**Kick-off: 400 W servo motor, 60 mm flange**

Our customer supplies drive axes to a large packaging machine manufacturer and faces price talks every year. They need an AC servo motor to run from their existing drive, 60,000 a year. It is a middle-priced product and cost matters at every step. Bought parts should be standard sizes with more than one source.

**Output.** 1.27 N m continuous at 3000 r/min on 2.6 A, 3.82 N m peak on 7.8 A, and 5000 r/min at most. The supply is 200 V three-phase. Rotor inertia must not exceed 0.35 kg cm². No holding brake.

**Mounting.**
- Flange 60 mm square, pilot 50 h7 and 3 mm high.
- Four M5 screws on a 70 mm circle, put in from behind with a straight key.
- Shaft 14 h6, 30 mm long, with a keyway 5 wide, 3 deep and 20 long, and an M4 thread 15 mm deep in its end.

**Room.** At most 145 mm behind the mounting face, and 50 mm from the shaft axis to the top of the cable exits, leads apart. Motors sit side by side at 70 mm pitch. At most 1.8 kg with leads.

**Loads.** 196 N radial at the middle of the shaft end, and 68 N axial either way. Bearing life is 20,000 hours at 3000 r/min. Each lead must stand a 100 N pull.

**Signals.** 2500 pulses a turn at 5 V on three RS-422 pairs, which carry the commutation signals at power-up and then A, B and Z. Short flying leads end in the customer's four-way and nine-way plugs.

**Environment.** Washed-down machines, 0 to 40 °C. The body and shaft exit must meet IP65; the plugs sit in a dry duct. The frame must be bonded to the earth core.

**Service.** Whatever wears at the shaft exit must be replaceable on the bench with hand tools, without disturbing the bearings or the feedback.

We are a small-motor maker. Our presses stop at 63 tonnes, and assembly is handwork at simple fixtures.

---

**What the numbers ask for**

1.27 N m at 3000 r/min is 399 W. The flange leaves a body 60 mm square, less the corners that the M5 heads and their key need. With a bearing at each end of the rotor, centred 12 and 94 mm behind the mounting face, the 196 N side load acts 27 mm ahead of the front one. That bearing carries 196 × 109 / 82 = 261 N and the rear one 65 N.

**Torque from a slim rotor**

Low inertia and a narrow body both favour a slim, long rotor. I choose 28 mm across, with ten surface magnet poles over a 55 mm stack. The core with the shaft in it has 0.088 kg cm², the magnets 0.106 (71 g at 12.2 mm) and everything else about 0.086: 0.28 in all. A 36 mm rotor would need only 55 × (28/36)² = 33 mm of stack. Its core and magnets would rise to 0.34 kg cm², and the total to 0.43, over the limit.

The stator has twelve teeth, each with its own coil. An overlapping winding needs some 12 to 15 mm of end turns at each end, against 5.1 mm here. It would add 14 to 20 mm to a 134.7 mm motor and overrun the 145 mm.

Assuming 0.7 T on average over a tooth pitch with hot magnets, a tooth carries 0.29 mWb. Four coils of 46 turns in series then give 1.5 × 5 pole pairs × 184 × 0.966 × 0.29 mWb × 3.68 A = 1.42 N m. That leaves 12% in hand; the peak torque sets the stack's length. At 5000 r/min the same flux gives about 166 V between lines, or some 178 V with cold magnets, which are about 7% stronger, under the 200 V supply.

Twelve teeth and ten poles cog every 6°, so the magnets stand in two rows 3° apart. One rotor sheet serves both rows, because the second pack is the first turned over.

**Winding by hand-fed fixtures**

A closed stator ring would have slot mouths of 1.7 mm, too tight to lay 0.6 mm wire in neat layers. I split the stator into twelve T-shaped segments, wind each in the open and join them by tongue and groove. The sheets lock together by dimples in the die, so nobody handles 1320 loose sheets. Moulded PBT insulators and PET liners cover each tooth.

A ring-shaped board joins the 24 wire ends in star. It carries a socket, so the power lead plugs in through a window in the housing.

**Getting the heat out**

A phase has 25.2 m of 0.56 mm wire, or 1.76 Ω. At 2.6 A the copper loses 3 × 2.6² × 1.76 = 36 W cold, and about 50 W hot. The current density is 10.6 A/mm², high for a closed motor. So epoxy fills the end turns to the housing bore, and the housing is shrunk on the stator with 0.1 mm. The price is a stator that can't be repaired.

The housing is extruded 6063. A die casting would need draft: 1° over its 89 mm is 1.6 mm a side, against a wall of 2.5 mm. The extrusion also gives the four corner reliefs for nothing. They leave 0.5 mm round an 8.5 mm M5 head.

The front flange, rear shield, encoder cover and seal carrier are A380 die castings. Their shapes are short, and only the fits and faces are turned.

**Shaft, bearings and the exit**

The shaft is C45, ground. Its seal track has to be hardened, which the model doesn't specify yet. Bending at the circlip groove is 196 × 21.6 / 287 = 15 MPa. Even four times that, for the notch, is far below the 250 MPa or so that C45 bears in rotating bending.

In front sits a 6202. With 261 N radial, and 68 N plus the 40 N of the preload washer axially, its equivalent load is about 362 N. At a rating of 7.8 kN that gives (7800/362)³ million turns, or about 56,000 hours. A 6001 floats at the rear against the wave washer. The front outer ring is clamped between a lip of the flange and a steel retainer. Blanking that plate takes about 248 mm × 2.5 mm × 400 MPa = 25 tonnes, well within our presses.

A seal pressed straight into the flange would save a casting and an O-ring, but it would have to be levered out beside the shaft. I put it in a carrier with three screws, reached from the front. It runs on the 14 mm shaft, and the bearing has a 15 mm bore, so the bearing never scratches the track.

**Feedback without a second set of bearings**

A complete bought encoder would spare us adjustment, but it would bring its own bearings and a single supplier's price. I use a glass disc on the motor's own shaft, an LED in a moulded base and a photodiode array on the board. The hub slides and turns until two set screws lock it. That sets both the 0.25 mm optical gap and the commutation angle.

**Leads that may be pulled and washed**

Each lead has an NBR bush vulcanised on to its sheath and shut in under a moulded cap. The power lead's bond is π × 6.4 × 5.9 = 119 mm², so 100 N loads it with 0.84 MPa. The power lead leaves along the motor, which keeps its cap to 12.8 mm high. The encoder lead's inner plug passes the cover's 9 mm hole end first, and a spare loop of cores lets it be mated with the cover off.

O-rings of 1.5 mm cord in 1.2 mm deep grooves seal the four frame joints. The earth core is screwed to a bare spot of the housing, and the joint faces stay free of paint and anodising to carry the earth on.

**Building it and opening it**

1. Wind the segments, join them, solder the board and test.
2. Heat the housing to 150 °C, drop the stator against its shoulder and pour the resin.
3. Build and balance the rotor by drilling its two brass end plates; press the bearings on, then fit the flange and retainer.
4. Guide the rotor in; fit the rear shield.
5. Plug in the power lead, earth it and close its cap.
6. Fit the encoder, set the gap and angle, and close the cover and outlet.
7. Fit the seal carrier, the label and the outer plugs.

To change a seal, take out three screws; the bearing stays clamped.

**Check against the brief**

- Continuous torque: to be tested; 1.42 N m worked out, so about 12% in hand, and the winding's temperature in 40 °C air decides it.
- Peak torque: to be tested. Three times 1.42 N m would do, but the iron begins to saturate. From a 51 mm stack I would expect 3.7 N m with hot magnets, 3% short of the 3.82. The 55 mm stack gives 3.7 × 55/51 = 3.99 N m hot, and 4.2 cold; these 4% in hand rest on my guess at the saturation, which a field calculation has to replace before release.
- 5000 r/min: to be tested; with cold magnets, 178 V of the 200 V leave little for the winding's own drop. Its inductance, and the torque left at that speed, have to be worked out first.
- Inertia: met, 0.28 of 0.35 kg cm².
- No brake: met. Plugs: four and nine ways, as asked, but the brief doesn't name their types; the customer has to tell us.
- Flange, pilot, screws and shaft end: met, as specified: 60 mm square, 50 h7 × 3 mm, M5 on 70 mm, and 14 h6 × 30 mm with a 5 × 3 × 20 mm keyway and M4 × 15 mm.
- Length: met, 134.7 of 145 mm. Height from the axis: met, 42.8 of 50 mm. Pitch: met, 60.1 mm over the label, of 70 mm.
- Mass: 1.67 kg with leads by estimate; to be weighed against the 1.8 kg.
- Bearing life: met for fatigue, about 56,000 h at the front against 20,000 h, more at the rear; how long the grease lasts in a hot motor is to be tested.
- Axial load: the bearings carry it. A 68 N push inward overcomes the 40 N preload, so the shaft shifts by the bearing's play. The circlip limits any slip of the ring to about 0.1 mm more. Whether the 0.25 mm optical gap survives is to be tested; if not, the wave washer must press with more than 68 N, and the bearing life be worked out anew.
- Lead pull, IP65 and earth bond: to be tested.
- Signals: missed as drawn. Disc, array and cores are there, but the board still lacks the RS-422 driver and the logic that changes over from the commutation signals to A, B and Z. Both must go on to it before release, in parts rated for 125 °C; their room and their heat have to be worked out. The board may reach about 100 °C, with an array rated for 120 °C; to be tested.
- Seal exchange and key access: met; three screws free the carrier from the front, and the corner reliefs run the body's whole length.
- Standard bought parts: met for bearings, seals and most screws; missed for magnets, code disc and photodiode array, which are made to order. Before release each needs a second maker working to our drawings, which costs tooling and trials; will the customer accept special sizes on those terms?
- Cost: not costed.
- Volume: not shown. 60,000 motors a year need 720,000 wound segments; the times at our fixtures have to be worked out before release.

design.py (build123d, millimetres) builds the pieces and their assembly, and ends with product, the parts list, where each made piece names the folder of its shop programs. Its other words: bodies: what moves as one, the first standing still; joins: how the copies of a body hold; joints: a tree, each at 0 in the pose drawn; flexible: thin and springy; cables: drawn only; order: each copy with the way it comes from, and how far; show: about six seconds of the product at work; stands: false if it is held, hung or bolted down; mounted: what a wall, door or bench holds; in_place: wound, tied or threaded where it sits; yearly: how many are made in a year; spec: the ratings, loads, sizes and flows of such a product; drives: what moves each axis; tools: tool points with their payload; tolerances: datums, sizes and fits that matter, by piece. Part 1 of 2:

FILE: design.py
"""AC servo motor, 400 W, 60 mm frame: twelve teeth, ten poles, optical encoder, no brake.

Pieces on the shaft's line are built along z, which runs from the mounting face to the rear, with y up.
"""

import math
from functools import cache

from build123d import *


# Standard face: 60 mm servo flange, pilot 50 h7, four M5 holes on PCD 70; shaft end 14 h6 x 30 with a DIN 6885 keyway
FRAME, LENGTH = 60, 134.7
FLANGE_T, FLANGE_R = 7.5, 5
MOUNT_PCD, MOUNT_D = 70, 5.5
PILOT_D, PILOT_H = 50, 3
SHAFT_D, SHAFT_OUT = 14, 30
KEY_W, KEY_DEPTH, KEY_L = 5, 3, 20
TIP_THREAD, TIP_DEPTH = 4, 15

# Fits, chamfers, stock and draft
FIT, PRESS, BOND = 0.04, 0.03, 0.04  # on the diameter: a spigot's play, a press fit's interference, a glue line
SHRINK, FLOAT = 0.1, 0.02  # the stator's interference, of which half is left when hot; the rear bearing's play in its seat
BEARING_GRIP, BALLS, BALL = 0.005, 8, 0.14  # the middle of k5, for bearings of normal clearance; a ball's radius, as a share of outside less bore
LEAD_IN, EDGE = 0.5, 0.3
KNURLS, KNURL_DEPTH = 24, 0.1  # on the heads of the socket screws
STOCK, CAST_R = 0.3, 0.8  # die castings: stock on machined faces, radius in inside corners
DRAFT_OUT, DRAFT_IN, DRAFT_PLASTIC = 1.5, 3, 0.7
PITCH = {2: 0.4, 2.5: 0.45, 3: 0.5, 4: 0.7}
CLEAR = {2: 2.4, 2.5: 2.9, 3: 3.4}

# Body: a square with four relieved corners, which leave eight screw lobes
RELIEF, RELIEF_R, LOBE_R = 10, 4.75, 3
SCREW_PCD, LOBE_ANGLE = 63, 32
BODY_SCREW_ANGLE, COVER_SCREW_ANGLE = 90 - LOBE_ANGLE, LOBE_ANGLE
HOUSING_Z, SHIELD_Z, COVER_Z = 8.2, 97.2, 101.2
FRONT_TAP, REAR_TAP = 7.5, 10
POCKET_W, POCKET_Z = 6.6, 4.2  # open pockets for the screws in the flange's face
NOTCH_X, NOTCH_Y, NOTCH_R, NOTCH_H, COVER_SCREW_Z = 23.5, 12.5, 4.2, 5, 129  # notches in the cover's lobes
COVER_DRAFT, COVER_ROOM_DRAFT, COVER_END, COVER_R = 0.8, 1.7, 2.5, 1
COVER_PAD_Y, COVER_PAD_Z = 23.5, 119  # thick wall under the encoder outlet
LABEL_L, LABEL_W, LABEL_T, LABEL_R, LABEL_Z = 41, 24, 0.1, 2, 64

# Spigots with their O-rings
FRONT_BORE, REAR_BORE, SPIGOT_H, SPIGOT_WALL = 55, 54, 4, 2.75
CORD, GROOVE_W, GROOVE_DEPTH, GROOVE_LAND = 1.5, 2, 1.2, 0.9

# Front end
RECESS_D, RECESS_Z = 47, 5
CARRIER_D, CARRIER_Z, CARRIER_BOSS_D, CARRIER_R, CARRIER_HOLE = 46.4, 3.5, 35.4, 1, 14.6
CARRIER_PCD, CARRIER_SCREWS = 41, 3
CARRIER_GROOVE_D, CARRIER_TAP = 30.4, 5.5
SEAL_OD, SEAL_W, SEAL_Z = 22, 4, 1  # it runs on the 14 mm shaft, which the bearing passes without touching
CARRIER_END, CLIP_ROOM = 6, 24  # the carrier's spigot, bored out round the circlip
CLIP_T, CLIP_B, CLIP_LUG, CLIP_GAP, CLIP_HOLE = 1, 2.2, 3.6, 3.3, 1.7  # DIN 471, 15 x 1
CLIP_GROOVE_D, CLIP_GROOVE_W, CLIP_LAND, CLIP_CONE = 14.3, 1.1, 1.2, 0.9  # its groove
FRONT_BEARING, FRONT_BEARING_Z = (15, 35, 11, 21.4), 6.5  # 6202: bore, outside, width, over the inner ring
FRONT_BOSS_D, FRONT_LUG_W, LIP_BORE, RIB_W = 41, 5.6, 28, 2
RETAINER_D, RETAINER_BORE, RETAINER_T, RETAINER_SINK, RETAINER_TAP = 49, 30, 2.5, 5.6, 6.2
RETAINER_Z, SEAL_END, CLIP_Z = FRONT_BEARING_Z + FRONT_BEARING[2], SEAL_Z + SEAL_W, FRONT_BEARING_Z - CLIP_T
BOSS_END = RETAINER_Z - 0.25  # the outer ring stands proud of the boss, so the retainer squeezes it against the lip

# Rear end
REAR_BEARING, REAR_BEARING_Z = (12, 28, 8, 17.1), 90  # 6001
WAVE_OD, WAVE_ID, WAVE_T, WAVE_H = 27.6, 23, 0.3, 1.4  # 3.4 high when free: it presses with 40 N
WAVE_Z = REAR_BEARING_Z + REAR_BEARING[2]
REAR_BOSS_D, SHIELD_HOLE, SHIELD_RIBS, SHIELD_RIB_H = 33, 20, 6, 2.5  # the hole centres the encoder base

# Stator: a tooth lies along x
TEETH, FIRST_TOOTH = 12, 15
SHEET, STACK, STACK_Z = 0.5, 55, 26
SHEETS = round(STACK / SHEET)
STATOR_D, STATOR_BORE = FRONT_BORE + SHRINK, 28.8
YOKE_X, NECK_X, SHOE_X, TOOTH_W, SHOE_W, SLOT_R = 24.6, 15.5, 14.7, 4.2, 5.8, 0.25
TONGUE_AT, TONGUE_R = 26.5, 0.5
DIMPLES, DIMPLE_D, DIMPLE_H = (17.5, 22.5), 1.5, 0.25  # half-sheared, on the tooth's middle: each sheet is pressed into the one before
PEG_X, PEG_D, PEG_H, PEG_HOLE, BOARD_PEG_TURN = 25.8, 1, 1.8, 1.2, -4
LINER_T, LINER_R, LINER_BACK, LINER_FLAP = 0.25, 0.2, 6.4, 3.75  # its edges lie so far from the tooth's middle, on the yoke and at the shoe
LAP, LINER_TRIM = 2, 0.1  # the liners lap the insulators' feet, which are so high; the tolerance of their trimmed edges
BRIDGE_R, FOOT_W, FOOT_WALL = 0.6, 8, 1
BRIDGE_H = LAP + BRIDGE_R
OUTER_WALL_R, OUTER_WALL_W, OUTER_WALL_H = 26.4, 12, 5.7
INNER_WALL_W, INNER_WALL_H, INSULATOR_BORE = 7, 4.2, 29
PRONG_W, PRONG_T, PRONG_IN = 0.9, 1, 2
COIL_X0, COIL_X1, COIL_W = 15.45, YOKE_X - LINER_T, TOOTH_W + 2 * LINER_T  # the room for the winding
WIRE, WIRE_USUAL, WIRE_PITCH = 0.63, 0.6, 0.635  # 0.56 copper wire over its enamel: the thickest that IEC 60317 grade 2 allows, and the usual size; from turn to turn
# First and last row of each layer, from the bore outward, on the two flanks of a tooth: 46 turns, which leave 0.6 between two coils
LAYERS = ((13, 0), (1, 13), (12, 2), (6, 13)), ((13, 1), (0, 12), (13, 2), (6, 13))
WIRE_SLOT, WIRE_SLOT_W, START_Y, START_R, FINISH_Z, FINISH_JOG = 0.7, 1, 0.85, 0.8, 3.5, 1.2  # slots in the outer wall hold both ends of the wire
SEPARATOR_R, SEPARATOR_W, SEPARATOR_OUT = 15, 10, 5.2  # film between two coils, which reaches past their end turns
RING_D, RING_BORE, BOARD_T, LEAD_OUT = 53, 30, 1.6, 0.6
RING_Z = STACK_Z + STACK + OUTER_WALL_H
RESIN_WEB, RESIN_OVER = 1.4, 1  # in the slots' mouths, and over the board
LEAD_HOLE, PHASE_HOLE, PHASE_PIN, PHASE_PITCH, PHASE_Y = 0.9, 1, 0.8, 4, 19.3
PHASE_SOCKET, PHASE_SOCKET_Y, PHASE_PLUG, PHASE_PLUG_Z, PHASE_KEY = (13.4, 5.5, 4.7), 17.8, (11.4, 11.5, 2.8), 2.7, 0.8

# Rotor
POLES, ROW_OFFSET = 10, 3
ROTOR_D, SLEEVE_T, SLEEVE_PLAY = 28, 0.15, 0.1
MAGNET_T, MAGNET_EDGE, MAGNET_SPAN, MAGNET_L = 3, 1.6, 32.5, STACK / 2
CROWN_R = ROTOR_D / 2 - SLEEVE_T - SLEEVE_PLAY / 2
CORE_R, CORE_BORE, CORE_RIB_W, CORE_RIB_H = CROWN_R - MAGNET_T, 16, 0.5, 0.4
CORE_KEY_W, CORE_KEY_FLOOR, CORE_KEY_PLAY = 3, 7.3, 0.1  # a tab in each sheet's bore, and its keyway in the shaft
PLATE_T = 3
PLATE_Z = STACK_Z - PLATE_T
SEAT_D, SEAT_END = CORE_BORE + PRESS, STACK_Z + STACK + PLATE_T
COLLAR_D, NECK_D, TIP_CHAMFER = 19.5, 14.5, 1
STUB_D, STUB_Z, SHAFT_END, STUB_CENTRE = 8, 102.5, 113, 3

# Encoder
BASE_D, BASE_T, BASE_H, BASE_HOLE = 47.5, 2, 13.4, 13
BASE_PILOT_H, BASE_PILOT_PLAY, CRUSH_RIBS, CRUSH_R, CRUSH = 1.5, 0.4, 6, 0.4, 0.06  # ribs on the pilot, tight by so much on the diameter
BASE_WALL, BASE_WALLS = 1.6, {90: 60, 270: 136}  # middle and span of each wall; a key reaches the hub's screws between them
BASE_SCREW_R, BASE_BOSS_D, LIMITER_D, LIMITER_BORE, LIMITER_L, LIMITER_SEAM = 19.5, 8, 5, 3.2, 4, 0.5
BASE_POST_R, BASE_POST_D, BASE_POSTS, BASE_POST_HOLE, BASE_POST_DEPTH = 20.4, 4.8, 3, 1.8, 6.5
DOWEL_ANGLE, DOWEL_D, DOWEL_HOLE = 110, 1.45, 1.5
ENCODER_Z, ENCODER_D, ENCODER_HOLE, ENCODER_SCREW_HOLE = COVER_Z + BASE_H, 47, 9, 2.4
SENSOR_W, SENSOR_T, OPTICAL_GAP = 5, 0.9, 0.25  # the gap is set with a feeler strip; it opens by 0.08 in a hot motor
TRACK_R, DISC_D, DISC_BORE, DISC_T, DISC_PLAY = 14.5, 34, 12, 1, 0.3
DISC_Z = ENCODER_Z - SENSOR_T - OPTICAL_GAP - DISC_T
HUB_D, HUB_Z, HUB_FLANGE_D, HUB_FLANGE_T, HUB_END = 16, 104.5, 18, 1.5, 113.8
HUB_SCREW_Z, HUB_SCREW_L, HUB_SCREW_ANGLES = 108, 4, (45, 135)
LED_D, LED_RIM, LED_H, LED_Z, LED_PITCH, LED_LEG, LED_LEG_R, LED_DROP = 4.7, 5.5, 4, 105.7, 2.54, 0.5, 19.8, 1.5
SOCKET_WAYS, SOCKET_Y, SOCKET, SOCKET_PITCH, PLUG_H = 9, 11, (14.5, 4.25, 4.05), 1.25, 7.3  # JST GH pattern
PLUG_FLOOR, LATCH_W, LATCH_Z, LATCH_OUT = 1.6, 3, 3.2, 0.4

# Outlets: built with z up and x along the motor
CAP_Z, CAP_L, CAP_W, CAP_H, CAP_DRAFT, CAP_BACK_DRAFT, CAP_WALL, CAP_R = 85.3, 21.5, 22, 12.8, 2.5, 7, 1.9, 0.6
CAP_SCREW_Y, CAP_NOTCH_W, CAP_NOTCH_Z, CAP_SLOT_W = 8, 7, 8.6, 8.6
CAP_BOSS_D, CAP_RIB, BUSH_W, BUSH_L, BUSH_R, NOSE_L = 5.4, 1.3, 11.4, 4.4, 3, 1.5
SKIRT, GASKET_T, SQUEEZE, BUSH_SQUEEZE = 0.9, 1, 0.2, 0.3
OPENING_X, OPENING_W = 8, 14.4  # in the power gasket, over the plug and the earth screw
WAY_Z, WAY_L, WAY_W = 91.1, 13.4, 3.6  # window in the housing for the phase plug
EARTH_AT, EARTH_SCREW_L = (0, 2), 5  # in the housing, under the cap
TOOTHED_D, TOOTHED_T, LOCK_D, LOCK_T = 6, 0.4, 6.2, 0.8
TAG_D, TAG_T, TAG_REACH, TAG_BARREL, TAG_L = 5.5, 0.8, 4.6, 2.8, 4
POWER_D, POWER_H, POWER_CORE, SHEATH_T, SHEATH_OUT = 6.4, 6.3, 1.5, 1.3, 0.8  # a sheath stands so far out of its bush
OUTLET_Z, OUTLET_L, OUTLET_W, OUTLET_H, OUTLET_R, OUTLET_CROWN = 126, 16, 18, 8.2, 2.5, 1.6
OUTLET_SCREW, OUTLET_LEDGE, OUTLET_NOTCH, OUTLET_FOOT = (5.5, 6.5), 5, 4.6, 4
OUTLET_TAP, OUTLET_CORING, GLAND_D, GLAND_H, GLAND_IN, GLAND_TAPER = 3.6, 1.8, 9.6, 6, 6.1, 4  # the bush lines the cover's hole right through
SIGNAL_D, SIGNAL_CORE, SIGNAL_HOLE, SIGNAL_WAY = 6, 0.8, 6.4, 9  # the board plug passes the cover's hole end first
LOOP_R, LOOP_Y = 3.5, -12  # the cores' spare loop in the cover
POWER_PLUG_AT, SIGNAL_PLUG_AT, PLUG_TURN, PLUG_L, PLUG_PITCH = (146, 29), (162, 28.5), -100, 24, 4.2


def tan(degrees):
    return math.tan(math.radians(degrees))


def polar(r, degrees):
    return r * math.cos(math.radians(degrees)), r * math.sin(math.radians(degrees))


def circle_of(pcd, count, first):
    return [polar(pcd / 2, first + 360 * k / count) for k in range(count)]


BODY_SCREWS = circle_of(SCREW_PCD, 4, BODY_SCREW_ANGLE)
COVER_SCREWS = circle_of(SCREW_PCD, 4, COVER_SCREW_ANGLE)
MOUNT_HOLES = circle_of(MOUNT_PCD, 4, 45)
CARRIER_HOLES = circle_of(CARRIER_PCD, CARRIER_SCREWS, 90)
RETAINER_HOLES = circle_of(CARRIER_PCD, CARRIER_SCREWS, -90)
BASE_SCREWS = circle_of(2 * BASE_SCREW_R, 2, 0)
BOARD_SCREWS = circle_of(2 * BASE_POST_R, BASE_POSTS, 90)
DOWELS = circle_of(2 * BASE_POST_R, 2, DOWEL_ANGLE)
PHASE_PINS = {phase: (k * PHASE_PITCH, PHASE_Y) for k, phase in zip((1, 0, -1), "UVW")}
OUTLET_SCREWS = [(-OUTLET_SCREW[0], OUTLET_SCREW[1]), (OUTLET_SCREW[0], -OUTLET_SCREW[1])]
CAP_SCREWS = [(0, CAP_SCREW_Y), (0, -CAP_SCREW_Y)]
TOOTH_ANGLES = [FIRST_TOOTH + 360 * k / TEETH for k in range(TEETH)]
BUSH_X = -CAP_L / 2 + CAP_WALL
BUSH_END, NOSE_X, GASKET_SHUT = BUSH_X + BUSH_L, BUSH_X - NOSE_L, GASKET_T - SQUEEZE

# Seats of the two outlets, in the motor's coordinates; the second leans with the cover's draft
CAP_SEAT = Plane((0, FRAME / 2, CAP_Z), x_dir=(0, 0, 1), z_dir=(0, 1, 0))
OUTLET_SEAT = Plane((0, FRAME / 2 - (OUTLET_Z - COVER_Z + STOCK) * tan(COVER_DRAFT), OUTLET_Z), x_dir=(0, -tan(COVER_DRAFT), 1), z_dir=(0, 1, tan(COVER_DRAFT)))


# ---------------------------------------------------------------- shared sketches and features
def section(*points, rounds=None):
    """Half of a round piece's section, through (radius, z) points; rounds gives a radius to some of them, by index."""
    with BuildSketch(Plane.XZ) as half:
        with BuildLine():
            Polyline(*points, close=True)
        make_face()
        for index, radius in (rounds or {}).items():
            fillet(half.vertices().sort_by_distance((*points[index], 0))[0], radius)
    return half.sketch


def body_outline(plane):
    with BuildSketch(plane) as outline:
        Rectangle(FRAME, FRAME)
        with GridLocations(FRAME, FRAME, 2, 2):
            RectangleRounded(2 * RELIEF, 2 * RELIEF, RELIEF_R, mode=Mode.SUBTRACT)
        fillet([v for v in outline.vertices() if math.isclose(max(abs(v.X), abs(v.Y)), FRAME / 2)], LOBE_R)
    return outline.sketch


def spigot(bore, root, way):
    """The turned outline of a spigot with its O-ring groove, from its root to its tip."""
    r, floor = (bore - FIT) / 2, bore / 2 - GROOVE_DEPTH
    steps = [(r, 0), (r, GROOVE_LAND), (floor, GROOVE_LAND), (floor, GROOVE_LAND + GROOVE_W), (r, GROOVE_LAND + GROOVE_W), (r, SPIGOT_H - LEAD_IN), (r - LEAD_IN, SPIGOT_H)]
    return [(x, root + way * z) for x, z in steps]


def drill_depth(size, depth):
    return depth + 2 * PITCH[size]


@cache
def tapped(size, depth):
    """A blind tapped hole that runs from the origin toward -z and ends in the drill's point."""
    r, core, end = size / 2, (size - PITCH[size]) / 2, drill_depth(size, depth)
    with BuildPart() as hole:
        revolve(section((0, 0), (r, 0), (r, -depth), (core, -depth), (core, -end), (0, -end - core * tan(31))), Axis.Z)
    return hole.part


# ---------------------------------------------------------------- frame
@cache
def flange_casting():
    seat, web, front, back = FRONT_BEARING[1] / 2 - STOCK, HOUSING_Z + STOCK, -PILOT_H - STOCK, BOSS_END + STOCK
    floor, rim, rim_z = RECESS_Z - STOCK, FRONT_BORE / 2 + STOCK, HOUSING_Z + SPIGOT_H + STOCK
    inside, outside = tan(DRAFT_IN), tan(DRAFT_OUT)
    with BuildPart() as casting:
        with BuildSketch(Plane.XY.offset(FLANGE_T)):
            RectangleRounded(FRAME, FRAME, FLANGE_R)
        extrude(amount=-FLANGE_T - STOCK, taper=DRAFT_OUT)
        with BuildSketch(Plane.XY.offset(FLANGE_T)):
            offset(body_outline(Plane.XY), -0.1)
        extrude(amount=web - FLANGE_T, taper=DRAFT_IN)
        # pilot ring, bearing boss and spigot
        pilot, hollow, boss = PILOT_D / 2 + STOCK, FRONT_BORE / 2 - SPIGOT_WALL, FRONT_BOSS_D / 2
        revolve(section((0, front), (pilot, front), (pilot + PILOT_H * outside, -STOCK), (pilot + 2, -STOCK), (pilot + 2, 1), (rim + 1, 1), (rim + 1, web), (rim + SPIGOT_H * outside, web), (rim, rim_z),
                        (hollow, rim_z), (hollow - SPIGOT_H * inside, web), (boss + (back - web) * outside, web), (boss, back), (0, back), rounds=dict.fromkeys((2, 7, 10, 11), CAST_R)), Axis.Z)
        # lugs round the screws of carrier and retainer
        with BuildSketch(Plane.XY.offset(web)):
            with PolarLocations(CARRIER_PCD / 2 + 1.5, 2 * CARRIER_SCREWS, 90):
                RectangleRounded(FRONT_LUG_W + 2, FRONT_LUG_W + 0.6, 1)
        extrude(amount=back - web, taper=DRAFT_IN)
        # cored recess and bearing seat, with the lip between them
        mouth, lip, shoulder = RECESS_D / 2 - STOCK, LIP_BORE / 2 - STOCK, FRONT_BEARING_Z + STOCK
        revolve(section((0, front), (mouth, front), (mouth - (floor - front) * inside, floor), (lip - (shoulder - floor) * inside, floor), (lip, shoulder), (seat - (back - shoulder) * inside, shoulder),
                        (seat, back), (0, back), rounds={2: CAST_R, 5: CAST_R}), Axis.Z, mode=Mode.SUBTRACT)
        # pockets for the screw heads, open to the sides
        with BuildSketch(Plane.XY.offset(POCKET_Z)):
            x, y = BODY_SCREWS[0]
            with PolarLocations(0, 4):
                with Locations((x, y + POCKET_W / 2)):
                    SlotCenterToCenter(POCKET_W, POCKET_W - 0.4, rotation=90)
        extrude(amount=-POCKET_Z - 1, taper=-DRAFT_IN, mode=Mode.SUBTRACT)
        with Locations(*[(x, y, FLANGE_T) for x, y in MOUNT_HOLES]):
            Cone(MOUNT_D / 2 - STOCK + 0.1, MOUNT_D / 2 - STOCK - 0.4, FLANGE_T + 1, align=(Align.CENTER, Align.CENTER, Align.MAX), mode=Mode.SUBTRACT)
    return casting.part


def make_front_flange():
    seat, recess, pilot, lip = FRONT_BEARING[1] / 2, RECESS_D / 2, PILOT_D / 2, LIP_BORE / 2
    front = [(FRAME, 0), (pilot, 0), (pilot, EDGE - PILOT_H), (pilot - EDGE, -PILOT_H), (recess + EDGE, -PILOT_H), (recess, EDGE - PILOT_H), (recess, RECESS_Z)]
    bore = [(lip + EDGE, RECESS_Z), (lip, RECESS_Z + EDGE), (lip, FRONT_BEARING_Z), (seat, FRONT_BEARING_Z), (seat, BOSS_END - LEAD_IN), (seat + LEAD_IN, BOSS_END), (FRAME, BOSS_END)]
    land = FRONT_BORE / 2 - SPIGOT_WALL
    with BuildPart() as flange:
        add(flange_casting())
        revolve(section((FRAME, -10), *front, *bore, (FRAME, RETAINER_Z + 5), (0, RETAINER_Z + 5), (0, -10)), Axis.Z, mode=Mode.SUBTRACT)
        revolve(section((FRAME, HOUSING_Z), *spigot(FRONT_BORE, HOUSING_Z, 1), (land + 1.5, HOUSING_Z + SPIGOT_H), (land + 1.5, RETAINER_Z), (FRAME, RETAINER_Z)), Axis.Z, mode=Mode.SUBTRACT)
        for holes, d in ((MOUNT_HOLES, MOUNT_D), (BODY_SCREWS, CLEAR[3])):
            with Locations(*holes):
                Hole(d / 2)
        # both sets of threads are blind, so no screw passes the seals
        with Locations(*[Location((x, y, RECESS_Z), (180, 0, 0)) for x, y in CARRIER_HOLES]):
            add(tapped(2.5, CARRIER_TAP), mode=Mode.SUBTRACT)
        with Locations(*[(x, y, BOSS_END) for x, y in RETAINER_HOLES]):
            add(tapped(2.5, RETAINER_TAP), mode=Mode.SUBTRACT)
    return flange.part


@cache
def carrier_casting():
    boss, plate, back, pocket = CARRIER_BOSS_D / 2, CARRIER_D / 2, CARRIER_END + STOCK, SEAL_OD / 2 - STOCK
    parting, ring, hole, slope = RECESS_Z + STOCK, LIP_BORE / 2 + STOCK, CARRIER_HOLE / 2 - STOCK, tan(DRAFT_IN)
    with BuildPart() as casting:
        revolve(section((hole - 0.2, 0), (boss - CARRIER_Z * slope, 0), (boss, CARRIER_Z), (plate + STOCK - 0.1, CARRIER_Z), (plate + STOCK, parting), (ring + 0.1, parting), (ring, back),
                        (pocket, back), (pocket - 0.4, SEAL_Z + STOCK), (hole, SEAL_Z + STOCK), rounds={1: CARRIER_R, 2: LEAD_IN, 5: LEAD_IN, 8: LEAD_IN}), Axis.Z)
    return casting.part


def make_seal_carrier():
    """It carries the shaft seal only, and comes off from the front without freeing the bearing."""
    ring, pocket, hole = (LIP_BORE - FIT) / 2, SEAL_OD / 2, CARRIER_HOLE / 2
    with BuildPart() as carrier:
        add(carrier_casting())
        revolve(section((FRAME, 0), (CARRIER_D / 2, 0), (CARRIER_D / 2, RECESS_Z), (ring, RECESS_Z), (ring, CARRIER_END - EDGE), (ring - EDGE, CARRIER_END), (CLIP_ROOM / 2, CARRIER_END), (CLIP_ROOM / 2, SEAL_END),
                        (pocket + EDGE, SEAL_END), (pocket, SEAL_END - LEAD_IN), (pocket, SEAL_Z), (hole, SEAL_Z), (hole, -1), (0, -1), (0, 10), (FRAME, 10)), Axis.Z, mode=Mode.SUBTRACT)
        with BuildSketch(Plane.XY.offset(RECESS_Z)):
            Circle((CARRIER_GROOVE_D + GROOVE_W) / 2)
            Circle((CARRIER_GROOVE_D - GROOVE_W) / 2, mode=Mode.SUBTRACT)
        extrude(amount=-GROOVE_DEPTH, mode=Mode.SUBTRACT)
        with Locations(*CARRIER_HOLES):
            Hole(CLEAR[2.5] / 2)
    return carrier.part


def make_bearing_retainer():
    """Its three screws, tightened to 0.2 N m, clamp the outer ring with 1200 N."""
    with BuildPart() as retainer:
        with BuildSketch():
            Circle(RETAINER_D / 2)
            Circle(RETAINER_BORE / 2, mode=Mode.SUBTRACT)
        extrude(amount=RETAINER_T)
        with Locations(*[(x, y, RETAINER_T) for x, y in RETAINER_HOLES]):
            CounterSinkHole(CLEAR[2.5] / 2, RETAINER_SINK / 2, counter_sink_angle=90)
    return retainer.part


def make_housing():
    front, rear, shoulder = FRONT_BORE / 2, REAR_BORE / 2, STACK_Z + STACK
    with BuildPart() as housing:
        extrude(body_outline(Plane.XY.offset(HOUSING_Z)), amount=SHIELD_Z - HOUSING_Z)
        revolve(section((0, HOUSING_Z), (front + LEAD_IN, HOUSING_Z), (front, HOUSING_Z + LEAD_IN), (front, shoulder), (rear, shoulder),
                        (rear, SHIELD_Z - LEAD_IN), (rear + LEAD_IN, SHIELD_Z), (0, SHIELD_Z)), Axis.Z, mode=Mode.SUBTRACT)
        with Locations(*[Location((x, y, HOUSING_Z), (180, 0, 0)) for x, y in BODY_SCREWS]):
            add(tapped(3, FRONT_TAP), mode=Mode.SUBTRACT)
        with Locations(*[(x, y, SHIELD_Z) for x, y in BODY_SCREWS + COVER_SCREWS]):
            add(tapped(3, REAR_TAP), mode=Mode.SUBTRACT)
        with BuildSketch(CAP_SEAT):
            with Locations((WAY_Z - CAP_Z, 0)):
                SlotOverall(WAY_L, WAY_W, rotation=90)
            with Locations(*CAP_SCREWS):
                Circle(2.5 / 2)
            with Locations(EARTH_AT):
                Circle(3 / 2)
        extrude(amount=-RELIEF, mode=Mode.SUBTRACT)
    return housing.part


@cache
def shield_casting():
    front, back, inside, outside = SHIELD_Z - STOCK, COVER_Z + STOCK, tan(DRAFT_IN), tan(DRAFT_OUT)
    rim, hollow, seat, mouth = REAR_BORE / 2 + STOCK, REAR_BORE / 2 - SPIGOT_WALL - STOCK, REAR_BEARING[1] / 2 - STOCK, REAR_BEARING_Z - STOCK
    floor, hole, boss = WAVE_Z + WAVE_H - STOCK, SHIELD_HOLE / 2 - STOCK, REAR_BOSS_D / 2
    with BuildPart() as casting:
        extrude(body_outline(Plane.XY.offset(front)), amount=back - front, taper=DRAFT_OUT)
        # the two spigots, and the bearing boss
        for root, way in ((front, -1), (back, 1)):
            tip, sunk = root + way * SPIGOT_H, root - way
            revolve(section((hollow - 2, sunk), (hollow - 2, root), (hollow - SPIGOT_H * inside, root), (hollow, tip), (rim, tip), (rim + SPIGOT_H * outside, root),
                            (rim + 1.2, root), (rim + 1.2, sunk), rounds=dict.fromkeys((2, 5), CAST_R)), Axis.Z)
        revolve(section((0, mouth), (boss, mouth), (boss + (front - mouth) * inside, front), (boss + 2, front), (boss + 2, front + 1), (0, front + 1), rounds={2: CAST_R}), Axis.Z)
        with BuildSketch(Plane.XY.offset(front)):
            with PolarLocations((boss + hollow) / 2, SHIELD_RIBS, 30):
                Rectangle(hollow - boss + 2, RIB_W + 0.3)
        extrude(amount=-SHIELD_RIB_H, taper=DRAFT_IN)
        revolve(section((0, mouth), (seat, mouth), (seat - (floor - mouth) * inside, floor), (hole, floor), (hole - (back - floor) * inside, back), (0, back), rounds={2: CAST_R}), Axis.Z, mode=Mode.SUBTRACT)
    return casting.part


def make_rear_shield():
    seat, hole, floor, hollow = (REAR_BEARING[1] + FLOAT) / 2, SHIELD_HOLE / 2, WAVE_Z + WAVE_H, REAR_BORE / 2 - SPIGOT_WALL
    with BuildPart() as shield:
        add(shield_casting())
        for root, way in ((SHIELD_Z, -1), (COVER_Z, 1)):
            tip = root + way * SPIGOT_H
            revolve(section((FRAME, root), *spigot(REAR_BORE, root, way), (hollow - 1, tip), (hollow - 1, tip + way), (FRAME, tip + way)), Axis.Z, mode=Mode.SUBTRACT)
        revolve(section((0, REAR_BEARING_Z - 1), (REAR_BOSS_D / 2 + 1, REAR_BEARING_Z - 1), (REAR_BOSS_D / 2 + 1, REAR_BEARING_Z), (seat + LEAD_IN, REAR_BEARING_Z), (seat, REAR_BEARING_Z + LEAD_IN),
                        (seat, floor), (hole, floor), (hole, LENGTH), (0, LENGTH)), Axis.Z, mode=Mode.SUBTRACT)
        # seat of the encoder base
        revolve(section((0, COVER_Z - EDGE), (hole, COVER_Z - EDGE), (hole + EDGE, COVER_Z), (hollow, COVER_Z), (hollow, LENGTH), (0, LENGTH)), Axis.Z, mode=Mode.SUBTRACT)
        with Locations(*[(x, y, COVER_Z) for x, y in BODY_SCREWS + COVER_SCREWS]):
            Hole(CLEAR[3] / 2)
        with Locations(*[(x, y, COVER_Z) for x, y in BASE_SCREWS]):
            Hole(3 / 2)
    return shield.part


@cache
def cover_notches(z, height, way):
    """Four notches in the lobes, from their floor at z: toward the front for the body's screws, toward the rear for the cover's."""
    x, y = (NOTCH_X + NOTCH_R + 2, NOTCH_Y + NOTCH_R + 2)[::way]
    with BuildPart() as notches:
        with BuildSketch(Plane.XY.offset(z)):
            with PolarLocations(0, 4):
                with Locations((x, y)):
                    RectangleRounded(2 * NOTCH_R + 4, 2 * NOTCH_R + 4, NOTCH_R)
        extrude(amount=way * height, taper=-DRAFT_OUT)
    return notches.part


@cache
def cover_room():
    mouth, end, r = COVER_Z - STOCK, LENGTH - COVER_END, REAR_BORE / 2 - STOCK
    with BuildPart() as room:
        revolve(section((0, mouth), (r, mouth), (r - (end - mouth) * tan(COVER_ROOM_DRAFT), end), (0, end), rounds={2: 1.2}), Axis.Z)
        with BuildSketch(Plane.YZ):
            with BuildLine():
                Polyline((FRAME / 2, COVER_PAD_Z - 6), (COVER_PAD_Y + 0.4, COVER_PAD_Z), (COVER_PAD_Y - 0.4, LENGTH), (FRAME / 2, LENGTH), close=True)
            make_face()
        extrude(amount=FRAME / 2, both=True, mode=Mode.SUBTRACT)
    return room.part


@cache
def cover_casting():
    mouth = COVER_Z - STOCK
    with BuildPart() as casting:
        extrude(body_outline(Plane.XY.offset(mouth)), amount=LENGTH - mouth, taper=COVER_DRAFT)
        fillet(casting.faces().sort_by(Axis.Z)[-1].edges(), COVER_R)
        add(cover_room(), mode=Mode.SUBTRACT)
        add(cover_notches(COVER_Z + NOTCH_H, NOTCH_H + 1, -1), mode=Mode.SUBTRACT)
        add(cover_notches(COVER_SCREW_Z, LENGTH - COVER_SCREW_Z + 1, 1), mode=Mode.SUBTRACT)
    return casting.part


def make_encoder_cover():
    r, depth = REAR_BORE / 2, COVER_Z + SPIGOT_H + LEAD_IN
    with BuildPart() as cover:
        add(cover_casting())
        revolve(section((FRAME, COVER_Z - 1), (FRAME, COVER_Z), (r + LEAD_IN, COVER_Z), (r, COVER_Z + LEAD_IN), (r, depth), (r - 1, depth + 1), (0, depth + 1), (0, COVER_Z - 1)), Axis.Z, mode=Mode.SUBTRACT)
        with Locations(*[(x, y, COVER_SCREW_Z) for x, y in COVER_SCREWS]):
            Hole(CLEAR[3] / 2)
        with Locations(OUTLET_SEAT):
            Hole(SIGNAL_WAY / 2, RELIEF)
            with Locations(*OUTLET_SCREWS):
                add(tapped(2, OUTLET_TAP), mode=Mode.SUBTRACT)
    return cover.part


def make_rating_label():
    with BuildPart() as label:
        with BuildSketch():
            RectangleRounded(LABEL_L, LABEL_W, LABEL_R)
        extrude(amount=LABEL_T)
    return label.part


# ---------------------------------------------------------------- stator
def make_stator_lamination():
    half = 180 / TEETH
    tip = math.sqrt((STATOR_BORE / 2) ** 2 - (SHOE_W / 2) ** 2)
    flank = [polar(STATOR_D / 2, half), (YOKE_X, YOKE_X * tan(half)), (YOKE_X, TOOTH_W / 2), (NECK_X, TOOTH_W / 2), (SHOE_X, SHOE_W / 2), (tip, SHOE_W / 2)]
    other = [(x, -y) for x, y in flank]
    with BuildPart() as lamination:
        with BuildSketch() as tee:
            with BuildLine():
                ThreePointArc(other[0], (STATOR_D / 2, 0), flank[0])
                Polyline(*flank)
                ThreePointArc(flank[-1], (STATOR_BORE / 2, 0), other[-1])
                Polyline(*other)
            make_face()
            fillet([v for v in tee.vertices() if math.isclose(abs(v.Y), TOOTH_W / 2)], SLOT_R)
            with Locations(polar(TONGUE_AT, half)):
                Circle(TONGUE_R - BOND)
            with Locations(polar(TONGUE_AT, -half)):
                Circle(TONGUE_R, mode=Mode.SUBTRACT)
            with Locations((PEG_X, 0)):
                Circle(PEG_HOLE / 2, mode=Mode.SUBTRACT)
        extrude(amount=SHEET)
        for z, d, mode in ((SHEET, DIMPLE_D + PRESS / 2, Mode.ADD), (0, DIMPLE_D, Mode.SUBTRACT)):
            with Locations(*[(x, 0, z + DIMPLE_H / 2) for x in DIMPLES]):
                Cylinder(d / 2, DIMPLE_H, mode=mode)
    return lamination.part


SHOE_SLOPE = math.degrees(math.atan2((SHOE_W - TOOTH_W) / 2, NECK_X - SHOE_X))


def make_slot_liner():
    """A formed channel that lines one side of a tooth: the yoke, the flank and the shoe."""
    y = TOOTH_W / 2
    with BuildPart() as liner:
        with BuildSketch():
            with BuildLine():
                FilletPolyline((YOKE_X, LINER_BACK), (YOKE_X, y), (NECK_X, y), (SHOE_X, SHOE_W / 2), (SHOE_X, LINER_FLAP), radius=LINER_R + LINER_T)
                offset(amount=LINER_T, side=Side.RIGHT)
            make_face()
            with Locations((YOKE_X, LINER_BACK), (SHOE_X, LINER_FLAP)):
                Rectangle(1, 1, align=(Align.CENTER, Align.MIN), mode=Mode.SUBTRACT)
        extrude(amount=STACK / 2 + LAP - LINER_TRIM, both=True)
    return liner.part


def make_phase_separator():
    with BuildPart() as separator:
        with BuildSketch():
            RectangleRounded(SEPARATOR_W, STACK + 2 * SEPARATOR_OUT, LEAD_IN)
        extrude(amount=LINER_T)
    return separator.part


def row_x(row):
    return COIL_X1 - (LAYERS[0][0][0] - row + 0.5) * WIRE_PITCH


def layer_y(layer):
    return COIL_W / 2 + (layer + 0.5) * WIRE_PITCH


COIL_LEADS = [(row_x(LAYERS[0][0][0]) + WIRE_SLOT, y) for y in (START_Y, -layer_y(len(LAYERS[1]) - 1))]  # start, finish
PRONGS = [(COIL_X1 - PRONG_T / 2, side * (OUTER_WALL_W - PRONG_W) / 2) for side in (-1, 1)]


def outer_wall(plane, x, width):
    with BuildSketch(plane) as wall:
        with Locations((x, 0)):
            Rectangle(OUTER_WALL_R, width, align=(Align.MIN, Align.CENTER))
        Circle(OUTER_WALL_R, mode=Mode.INTERSECT)
    return wall.sketch


@cache
def insulator_pocket():
    """It cores out the foot, and clears the end sheet's dimples."""
    with BuildPart() as pocket:
        with BuildSketch():
            with Locations(((NECK_X + YOKE_X) / 2, 0)):
                SlotOverall(YOKE_X - NECK_X, TOOTH_W - 2 * FOOT_WALL)
        extrude(amount=BRIDGE_H - FOOT_WALL, taper=DRAFT_PLASTIC)
    return pocket.part


def make_tooth_insulator():
    """It stands on the tooth's end at z = 0. Its foot lies between the two liners; above them is a bridge for the wire, between an inner and an outer wall."""
    shoulder, depth = Plane.XY.offset(LAP), WIRE_SLOT + 0.05
    with BuildPart() as insulator:
        with BuildSketch():
            add(outer_wall(Plane.XY, 0, TOOTH_W))
            add(outer_wall(Plane.XY, YOKE_X, FOOT_W))
            Circle(INSULATOR_BORE / 2, mode=Mode.SUBTRACT)
        extrude(amount=LAP)
        with BuildSketch(Plane.YZ.offset(COIL_X0 - LEAD_IN)):
            with Locations((0, LAP)):
                SlotOverall(COIL_W, 2 * BRIDGE_R)
                Rectangle(2 * COIL_W, LAP, align=(Align.CENTER, Align.MAX), mode=Mode.SUBTRACT)
        extrude(amount=COIL_X1 - COIL_X0 + LEAD_IN + 1)
        with BuildSketch(shoulder):
            with Locations((COIL_X0, 0)):
                Rectangle(2, INNER_WALL_W, align=(Align.MAX, Align.CENTER))
            Circle(INSULATOR_BORE / 2, mode=Mode.SUBTRACT)
        extrude(amount=INNER_WALL_H - LAP)
        with BuildSketch(shoulder):
            add(outer_wall(Plane.XY, COIL_X1, OUTER_WALL_W))
            with Locations(*PRONGS):
                Rectangle(PRONG_T, PRONG_W)
            # slots for the start and the finish of the wire
            with Locations((COIL_X1, START_Y - WIRE_SLOT_W / 2)):
                Rectangle(depth, layer_y(0) - START_Y + WIRE_SLOT_W, align=Align.MIN, mode=Mode.SUBTRACT)
            with Locations((COIL_X1, PRONG_W - OUTER_WALL_W / 2)):
                Rectangle(depth, WIRE_SLOT_W, align=Align.MIN, mode=Mode.SUBTRACT)
        extrude(amount=OUTER_WALL_H - LAP, taper=DRAFT_PLASTIC)
        # two prongs reach into the slots: they hold the liners against the yoke, and keep the insulator from turning on its peg
        with BuildSketch(shoulder):
            with Locations(*PRONGS):
                Rectangle(PRONG_T, PRONG_W)
        extrude(amount=-LAP - PRONG_IN, taper=DRAFT_PLASTIC)
        add(insulator_pocket(), mode=Mode.SUBTRACT)
        # one peg goes into the stack, the other into the connection board
        with Locations((*polar(PEG_X, BOARD_PEG_TURN), OUTER_WALL_H + PEG_H / 2), (PEG_X, 0, -PEG_H / 2)):
            Cylinder(PEG_D / 2, PEG_H)
    return insulator.part


def coil_corners():
    """The wire's way round a tooth, from lead to lead: (corner's y and z, bend radius, x before the bend, x after it).
    The rear end turn carries the wire to the next row. The layers are drawn square on each other; wound, they nest and take less room."""
    build = lambda layer: (layer + 0.5) * WIRE_PITCH
    corner = lambda side, layer, end, over, *x: (Vector(0, side * layer_y(layer), end * (STACK / 2 + BRIDGE_H + build(over))), BRIDGE_R + build(layer), *x)
    downs, ups = ([(row_x(row), layer) for layer, (a, b) in enumerate(flank) for row in (range(a, b + 1) if layer % 2 else range(a, b - 1, -1))] for flank in LAYERS)
    (lead, start), (_, finish), top = *COIL_LEADS, STACK / 2 + OUTER_WALL_H + BOARD_T + LEAD_OUT
    corners, arriving = [(Vector(0, start, top), 0, lead, lead), (Vector(0, start, STACK / 2 + BRIDGE_H + build(0)), START_R, lead, lead)], lead
    for (down, layer), (up, up_layer), (following, next_layer) in zip(downs, ups, downs[1:] + downs[-1:]):
        leaving = (up + following) / 2 if next_layer == up_layer else up
        corners += [corner(1, layer, 1, layer, arriving, down), corner(1, layer, -1, up_layer, down, down), corner(-1, up_layer, -1, up_layer, down, up), corner(-1, up_layer, 1, next_layer, up, leaving)]
        arriving = leaving
    # the finish steps aside into its slot, and runs on through the board
    return [*corners[:-1], (Vector(0, finish, STACK / 2 + FINISH_Z), FINISH_JOG, ups[-1][0], lead), (Vector(0, finish, top), 0, lead, lead)]


def make_coil():
    corners = coil_corners()
    here = corners[0][0] + (corners[0][2], 0, 0)
    with BuildPart() as coil:
        with BuildSketch(Plane(here)) as wire:
            Circle(WIRE / 2)
        with BuildLine() as way:
            for (before, *_), (corner, radius, x_before, x_after), (after, *_) in zip(corners, corners[1:], corners[2:]):
                inward, outward = (corner - before).normalized() * radius, (after - corner).normalized() * radius
                start, end = corner - inward + (x_before, 0, 0), corner + outward + (x_after, 0, 0)
                Line(here, start)
                if x_before == x_after:
                    TangentArc(start, end, tangent=inward)
                elif inward == outward:
                    Bezier(start, start + inward * 0.55, end - outward * 0.55, end)
                else:  # a quarter turn of a helix
                    on_helix = [start + inward * sine + outward * (1 - cosine) + ((x_after - x_before) * share, 0, 0) for share in (0.25, 0.5, 0.75) for cosine, sine in [polar(1, 90 * share)]]
                    Spline(start, *on_helix, end, tangents=(inward.normalized(), outward.normalized()))
                here = end
            Line(here, corners[-1][0] + (corners[-1][2], 0, 0))
        sweep(wire.sketch, way.wire())
    return coil.part


def make_stator_resin():
    """Poured in the housing, round a mandrel that forms its bore and its two ends; plugs keep it out of the socket, the window and the threads.
    It buries the end turns and the board, and bonds them to the housing."""
    build, inner, half = len(LAYERS[0]) * WIRE_PITCH, INSULATOR_BORE / 2, STACK / 2
    board, middle = half + OUTER_WALL_H, STACK_Z + half
    top = board + BOARD_T + RESIN_OVER
    with BuildPart() as winding:
        with BuildSketch(Plane.YZ.offset(COIL_X0)):
            RectangleRounded(COIL_W + 2 * build, STACK + 2 * (BRIDGE_H + build), BRIDGE_R + build)
        extrude(amount=COIL_X1 - COIL_X0)
        with Locations((COIL_X0 - 1, 0, 0)):
            Box(2, INNER_WALL_W, STACK + 2 * INNER_WALL_H)
        with Locations(((SHOE_X + COIL_X0) / 2, 0, 0)):
            Box(COIL_X0 - SHOE_X + 2 * LINER_TRIM, 2 * (LINER_FLAP + LINER_TRIM), STACK + 2 * LAP)
        with Locations((COIL_X1 + LINER_T / 2, 0, 0)):
            Box(LINER_T, 2 * (LINER_BACK + LINER_TRIM), STACK + 2 * LAP)
        extrude(outer_wall(Plane.XY, COIL_X1, OUTER_WALL_W), amount=board, both=True)
        with Locations(*[(x, y - math.copysign(EDGE / 2, y), 0) for x, y in PRONGS]):
            Box(PRONG_T, PRONG_W + EDGE, 2 * board)
        with Locations((*polar(PEG_X, BOARD_PEG_TURN), board + PEG_H / 2)):
            Cylinder(PEG_D / 2, PEG_H)
        with Locations(*[(x, y, board + BOARD_T) for x, y in COIL_LEADS]):
            Cylinder(LEAD_HOLE / 2, 2 * LEAD_OUT)
    with BuildPart() as resin:
        revolve(section((inner, -half), (FRONT_BORE / 2, -half), (FRONT_BORE / 2, -board), (inner, -board)), Axis.Z)
        revolve(section((inner, half), (REAR_BORE / 2, half), (REAR_BORE / 2, top), (inner, top)), Axis.Z)
        revolve(section((RING_BORE / 2, board), (RING_D / 2, board), (RING_D / 2, board + BOARD_T), (RING_BORE / 2, board + BOARD_T)), Axis.Z, mode=Mode.SUBTRACT)
        with PolarLocations((inner + SEPARATOR_R) / 2, TEETH, FIRST_TOOTH + 180 / TEETH):
            Box(SEPARATOR_R - inner, RESIN_WEB, STACK)
        with PolarLocations(0, TEETH, FIRST_TOOTH):
            add(winding.part, mode=Mode.SUBTRACT)
        with PolarLocations(SEPARATOR_R + SEPARATOR_W / 2, TEETH, FIRST_TOOTH + 180 / TEETH):
            Box(SEPARATOR_W, LINER_T, STACK + 2 * SEPARATOR_OUT, mode=Mode.SUBTRACT)
        with Locations((0, PHASE_SOCKET_Y, board + BOARD_T)):
            Box(*PHASE_SOCKET, align=(Align.CENTER, Align.MIN, Align.MIN), mode=Mode.SUBTRACT)
        with Locations(Pos(0, 0, -middle) * CAP_SEAT.location * Pos(*EARTH_AT)):
            Cylinder(3 / 2, FRAME - REAR_BORE + 2 * LEAD_IN, mode=Mode.SUBTRACT)  # room under the earth screw
    return resin.part


def lead_holes():
    """Start and finish of each coil, on the connection board."""
    return [[polar(math.hypot(x, y), angle + math.degrees(math.atan2(y, x))) for x, y in COIL_LEADS] for angle in TOOTH_ANGLES]


def make_connection_board():
    with BuildPart() as board:
        with BuildSketch():
            Circle(RING_D / 2)
            Circle(RING_BORE / 2, mode=Mode.SUBTRACT)
            with PolarLocations(PEG_X + 1, TEETH, FIRST_TOOTH + BOARD_PEG_TURN):
                SlotCenterToCenter(2, PEG_HOLE, mode=Mode.SUBTRACT)
            with Locations(*[at for pair in lead_holes() for at in pair]):
                Circle(LEAD_HOLE / 2, mode=Mode.SUBTRACT)
            with Locations(*PHASE_PINS.values()):
                Circle(PHASE_HOLE / 2, mode=Mode.SUBTRACT)
        extrude(amount=BOARD_T)
    return board.part


# ---------------------------------------------------------------- rotor
def shaft_outline():
    """(radius, z) from the tip to the encoder's end."""
    out, front, collar, core = SHAFT_D / 2, (FRONT_BEARING[0] + BEARING_GRIP) / 2, COLLAR_D / 2, SEAT_D / 2
    neck, rear, stub = NECK_D / 2, (REAR_BEARING[0] + BEARING_GRIP) / 2, (STUB_D - FIT / 2) / 2
    return [(out - TIP_CHAMFER, -SHAFT_OUT), (out, TIP_CHAMFER - SHAFT_OUT), (out, CLIP_Z - CLIP_LAND - CLIP_CONE), (front, CLIP_Z - CLIP_LAND), (front, RETAINER_Z), (collar, RETAINER_Z),
            (collar, PLATE_Z), (core, PLATE_Z), (core, SEAT_END + 1), (neck, SEAT_END + 2.5), (neck, REAR_BEARING_Z), (rear, REAR_BEARING_Z),
            (rear, STUB_Z - 1), (rear - LEAD_IN, STUB_Z), (stub, STUB_Z), (stub, SHAFT_END - LEAD_IN), (stub - LEAD_IN, SHAFT_END)]


def make_shaft():
    with BuildPart() as shaft:
        revolve(section((0, -SHAFT_OUT), *shaft_outline(), (STUB_CENTRE / 2, SHAFT_END), (0, SHAFT_END - STUB_CENTRE / 2)), Axis.Z)
        with BuildSketch(Plane.XY.offset(CLIP_Z)):
            Circle(COLLAR_D / 2)
            Circle(CLIP_GROOVE_D / 2, mode=Mode.SUBTRACT)
        extrude(amount=CLIP_GROOVE_W, mode=Mode.SUBTRACT)
        # the keyway is open at the tip and stands empty
        with BuildSketch(Plane.XZ.offset(SHAFT_D / 2 - KEY_DEPTH)):
            with Locations((0, -SHAFT_OUT)):
                SlotOverall(2 * KEY_L, KEY_W, rotation=90)
        extrude(amount=KEY_DEPTH, mode=Mode.SUBTRACT)
        # the core's keyway runs out over the neck
        with BuildSketch(Plane.XZ.offset(CORE_KEY_FLOOR)):
            with Locations((0, (STACK_Z + REAR_BEARING_Z) / 2)):
                SlotCenterToCenter(REAR_BEARING_Z - STACK_Z, CORE_KEY_W, rotation=90)
        extrude(amount=KEY_DEPTH, mode=Mode.SUBTRACT)
        with Locations(Location((0, 0, -SHAFT_OUT), (180, 0, 0))):
            add(tapped(TIP_THREAD, TIP_DEPTH), mode=Mode.SUBTRACT)
    return shaft.part


def make_rotor_lamination():
    """The ribs stand half the rows' offset from the key, so a pack that is turned over gives the second row."""
    with BuildPart() as lamination:
        with BuildSketch():
            Circle(CORE_R - BOND / 2)
            with PolarLocations(CORE_R, POLES, 180 / POLES - ROW_OFFSET / 2):
                Rectangle(2 * CORE_RIB_H, CORE_RIB_W)  # ribs that space the magnets
            Circle((SEAT_D + BOND) / 2, mode=Mode.SUBTRACT)
            with Locations((0, -CORE_KEY_FLOOR - CORE_KEY_PLAY)):
                Rectangle(CORE_KEY_W - BOND, CORE_KEY_W / 2, align=(Align.CENTER, Align.MAX))
        extrude(amount=SHEET)
    return lamination.part


def make_magnet():
    half = MAGNET_SPAN / 2
    with BuildPart() as magnet:
        with BuildSketch():
            with BuildLine():
                ThreePointArc(polar(CORE_R, -half), (CORE_R, 0), polar(CORE_R, half))
                ThreePointArc(polar(CORE_R + MAGNET_EDGE, -half), (CROWN_R, 0), polar(CORE_R + MAGNET_EDGE, half))
                for side in (-half, half):
                    Line(polar(CORE_R, side), polar(CORE_R + MAGNET_EDGE, side))
            make_face()
        extrude(amount=MAGNET_L)
    return magnet.part


def make_balance_plate():
    """The finished rotor is balanced by drilling into the plates' free faces: a hole 3 across and 2.5 deep takes off 1.5 g mm."""
    with BuildPart() as plate:
        with BuildSketch():
            Circle(CROWN_R)
            Circle(CORE_BORE / 2, mode=Mode.SUBTRACT)
        extrude(amount=PLATE_T)
    return plate.part


def make_magnet_sleeve():
    with BuildPart() as sleeve:
        with BuildSketch():
            Circle(ROTOR_D / 2)
            Circle(ROTOR_D / 2 - SLEEVE_T, mode=Mode.SUBTRACT)
        extrude(amount=STACK + 2 * PLATE_T)
    return sleeve.part

# ---------------------------------------------------------------- encoder
def make_encoder_base():
    r, seat = BASE_D / 2, LED_Z - COVER_Z
    with BuildPart() as base:
        with BuildSketch():
            Circle(r)
            Circle(BASE_HOLE / 2, mode=Mode.SUBTRACT)
        extrude(amount=BASE_T)
        # a pilot with crush ribs centres it in the rear shield; the screws bear on metal sleeves in two bosses
        with BuildSketch():
            Circle((SHIELD_HOLE - BASE_PILOT_PLAY) / 2)
            with PolarLocations((SHIELD_HOLE + CRUSH) / 2 - CRUSH_R, CRUSH_RIBS):
                Circle(CRUSH_R)
            Circle(SHIELD_HOLE / 2 - BASE_WALL, mode=Mode.SUBTRACT)
        extrude(amount=-BASE_PILOT_H)
        with BuildSketch(Plane.XY.offset(BASE_T)):
            with Locations(*BASE_SCREWS):
                Circle(BASE_BOSS_D / 2)
        extrude(amount=LIMITER_L - BASE_T, taper=DRAFT_PLASTIC)
        with Locations(*[(x, y, LIMITER_L) for x, y in BASE_SCREWS]):
            Hole(LIMITER_D / 2 - BOND)
        # two walls stiffen the three posts that carry the board; two dowels on ribs locate it
        with BuildSketch(Plane.XY.offset(BASE_T)):
            for angle, span in BASE_WALLS.items():
                SlotArc(Edge.make_circle(r - BASE_WALL / 2 - 0.1, start_angle=angle - span / 2, end_angle=angle + span / 2), BASE_WALL)
        extrude(amount=BASE_H - BASE_T - LEAD_IN, taper=DRAFT_PLASTIC)
        with BuildSketch(Plane.XY.offset(BASE_T)):
            with PolarLocations(BASE_POST_R + 1, 2, DOWEL_ANGLE):
                SlotCenterToCenter(2, 2)
        extrude(amount=BASE_H - BASE_T - LEAD_IN, taper=DRAFT_PLASTIC)
        with Locations(*[(x, y, BASE_H - LEAD_IN) for x, y in DOWELS]):
            Cylinder(DOWEL_D / 2, BOARD_T + LEAD_IN, align=(Align.CENTER, Align.CENTER, Align.MIN))
        chamfer(base.edges().group_by(Axis.Z)[-1], EDGE)
        with BuildSketch(Plane.XY.offset(BASE_T)):
            with Locations(*BOARD_SCREWS):
                Circle(BASE_POST_D / 2)
        extrude(amount=BASE_H - BASE_T, taper=DRAFT_PLASTIC)
        add(base_post_pins(1), mode=Mode.SUBTRACT)
        add(base_post_pins(-1), mode=Mode.SUBTRACT)
        # socket for the LED, slotted for its legs
        with BuildSketch(Plane.XY.offset(BASE_T)):
            with Locations((0, -TRACK_R)):
                Circle(LED_RIM / 2 + 1.3)
        extrude(amount=seat + 1.5 - BASE_T, taper=DRAFT_PLASTIC)
        with Locations((0, -TRACK_R, seat)):
            Cylinder(LED_RIM / 2 + BOND, 2, align=(Align.CENTER, Align.CENTER, Align.MIN), mode=Mode.SUBTRACT)
        with BuildSketch(Plane.XY.offset(BASE_T)):
            with Locations((0, -TRACK_R - 1.5)):
                SlotCenterToCenter(3, LED_PITCH + 1, rotation=90)
        extrude(amount=seat, taper=-DRAFT_PLASTIC, mode=Mode.SUBTRACT)
    return base.part


@cache
def base_post_pins(side):
    """The holes in the posts: 1 the screws' pilot holes, -1 the coring from below."""
    floor = BASE_H - BASE_POST_DEPTH
    with BuildPart() as pins:
        with BuildSketch(Plane.XY.offset(floor if side > 0 else floor - 1.2)):
            with Locations(*BOARD_SCREWS):
                Circle(BASE_POST_HOLE / 2 - 0.05 if side > 0 else BASE_POST_HOLE / 2 + 0.2)
        extrude(amount=BASE_POST_DEPTH if side > 0 else 1.2 - floor, taper=-0.6)
    return pins.part


def hub_outline():
    """(radius, z) of the outside, from the front end to the rear."""
    r, flange, spigot_r = HUB_D / 2, HUB_FLANGE_D / 2, (DISC_BORE - DISC_PLAY) / 2
    return [(r - EDGE, HUB_Z), (r, HUB_Z + EDGE), (r, DISC_Z - HUB_FLANGE_T), (flange, DISC_Z - HUB_FLANGE_T), (flange, DISC_Z), (spigot_r, DISC_Z), (spigot_r, HUB_END - EDGE), (spigot_r - EDGE, HUB_END)]


def make_encoder_hub():
    """It slides and turns freely on the shaft until two set screws lock it: that sets the optical gap and, with direct current in two phases, the commutation angle.
    The disc has room on the spigot, and is centred on its tracks to 0.005, under a microscope, before its glue is cured."""
    bore = STUB_D / 2
    with BuildPart() as hub:
        revolve(section(*hub_outline(), (bore, HUB_END), (bore, HUB_Z + EDGE), (bore + EDGE, HUB_Z)), Axis.Z)
        for angle in HUB_SCREW_ANGLES:
            with BuildSketch(Plane((0, 0, HUB_SCREW_Z), z_dir=polar(1, angle))):
                Circle(3 / 2)
            extrude(amount=HUB_D, mode=Mode.SUBTRACT)
    return hub.part


LED_HOLES = [(side * LED_PITCH / 2, -LED_LEG_R) for side in (-1, 1)]


def make_encoder_board():
    with BuildPart() as board:
        with BuildSketch():
            Circle(ENCODER_D / 2)
            Circle(ENCODER_HOLE / 2, mode=Mode.SUBTRACT)
            with Locations(*DOWELS):
                Circle(DOWEL_HOLE / 2, mode=Mode.SUBTRACT)
            with Locations(*BOARD_SCREWS):
                Circle(ENCODER_SCREW_HOLE / 2, mode=Mode.SUBTRACT)
            with Locations(*LED_HOLES):
                Circle(LEAD_HOLE / 2, mode=Mode.SUBTRACT)
        extrude(amount=BOARD_T)
    return board.part


# ---------------------------------------------------------------- outlets
def arch(x, width, height, radius):
    """An upside-down U round the power lead, across the cap at x."""
    lean = height * tan(DRAFT_PLASTIC)
    with BuildSketch(Plane.YZ.offset(x)) as outline:
        with BuildLine():
            Polyline((-width / 2 - lean, 0), (width / 2 + lean, 0), (width / 2, height), (-width / 2, height), close=True)
        make_face()
        fillet(outline.vertices().group_by(Axis.Y)[-1], radius)
    return outline.sketch


def lead_arch(x, width):
    return arch(x, width, POWER_H + width / 2, width / 2 - 0.1)


def cap_body(inset, height, draft, radius):
    """Its back leans more than its other sides."""
    side, back = height * tan(draft), height * tan(CAP_BACK_DRAFT)
    with BuildPart() as body:
        with BuildSketch():
            RectangleRounded(CAP_L - 2 * inset, CAP_W - 2 * inset, radius)
        with BuildSketch(Plane(((side - back) / 2, 0, height))):
            RectangleRounded(CAP_L - 2 * inset - side - back, CAP_W - 2 * inset - 2 * side, radius)
        loft(ruled=True)
    return body.part


@cache
def cap_notches(grow=0):
    """The two screw notches; grown, the walls round them."""
    with BuildPart() as notches:
        with BuildSketch(Plane.XY.offset(CAP_NOTCH_Z - grow)):
            with Locations((0, CAP_SCREW_Y + 2.5), (0, -CAP_SCREW_Y - 2.5)):
                SlotCenterToCenter(5, CAP_NOTCH_W + 2 * grow - 0.4, rotation=90)
        extrude(amount=CAP_H, taper=-CAP_DRAFT)
    return notches.part


@cache
def cap_room():
    ceiling = CAP_H - CAP_WALL
    with BuildPart() as room:
        add(cap_body(CAP_WALL, ceiling, DRAFT_PLASTIC, CAP_R))
        add(cap_notches(CAP_RIB), mode=Mode.SUBTRACT)
        with BuildSketch():
            with Locations((0, CAP_SCREW_Y + 1), (0, -CAP_SCREW_Y - 1)):
                SlotCenterToCenter(2, CAP_BOSS_D, rotation=90)
        extrude(amount=CAP_NOTCH_Z, taper=-DRAFT_PLASTIC, mode=Mode.SUBTRACT)
        # collar that squeezes the bush, and the front wall's slot for its nose
        with BuildSketch():
            with Locations((BUSH_X + BUSH_L / 2 - 1, 0)):
                Rectangle(BUSH_L + 2, BUSH_W + 2 * CAP_RIB - 2 * BUSH_SQUEEZE)
        extrude(amount=CAP_H, taper=-DRAFT_PLASTIC, mode=Mode.SUBTRACT)
        with BuildSketch():
            with Locations((BUSH_END, 0)):
                Rectangle(2 * BUSH_L, 2 * BUSH_W)
        pocket = extrude(amount=CAP_H, taper=DRAFT_PLASTIC, mode=Mode.PRIVATE)
        add(pocket & extrude(arch(BUSH_X, BUSH_W - 2 * BUSH_SQUEEZE, ceiling, BUSH_R - BUSH_SQUEEZE), amount=BUSH_L + 0.5, mode=Mode.PRIVATE))
        extrude(lead_arch(-CAP_L / 2 - 1, CAP_SLOT_W), amount=CAP_WALL + 2)
        with BuildSketch():
            RectangleRounded(CAP_L - 2 * SKIRT, CAP_W - 2 * SKIRT, CAP_R)
        extrude(amount=GASKET_SHUT)
        with BuildSketch(Plane.XY.offset(CAP_NOTCH_Z)):
            with Locations(*CAP_SCREWS):
                Circle(CLEAR[2.5] / 2)
        extrude(amount=-CAP_NOTCH_Z, taper=-0.6)
    return room.part


def make_power_cap():
    with BuildPart() as cap:
        add(cap_body(0, CAP_H, CAP_DRAFT, CAP_R + 0.3))
        fillet(cap.faces().sort_by(Axis.Z)[-1].edges(), LEAD_IN)
        add(cap_notches(), mode=Mode.SUBTRACT)
        add(cap_room(), mode=Mode.SUBTRACT)
    return cap.part
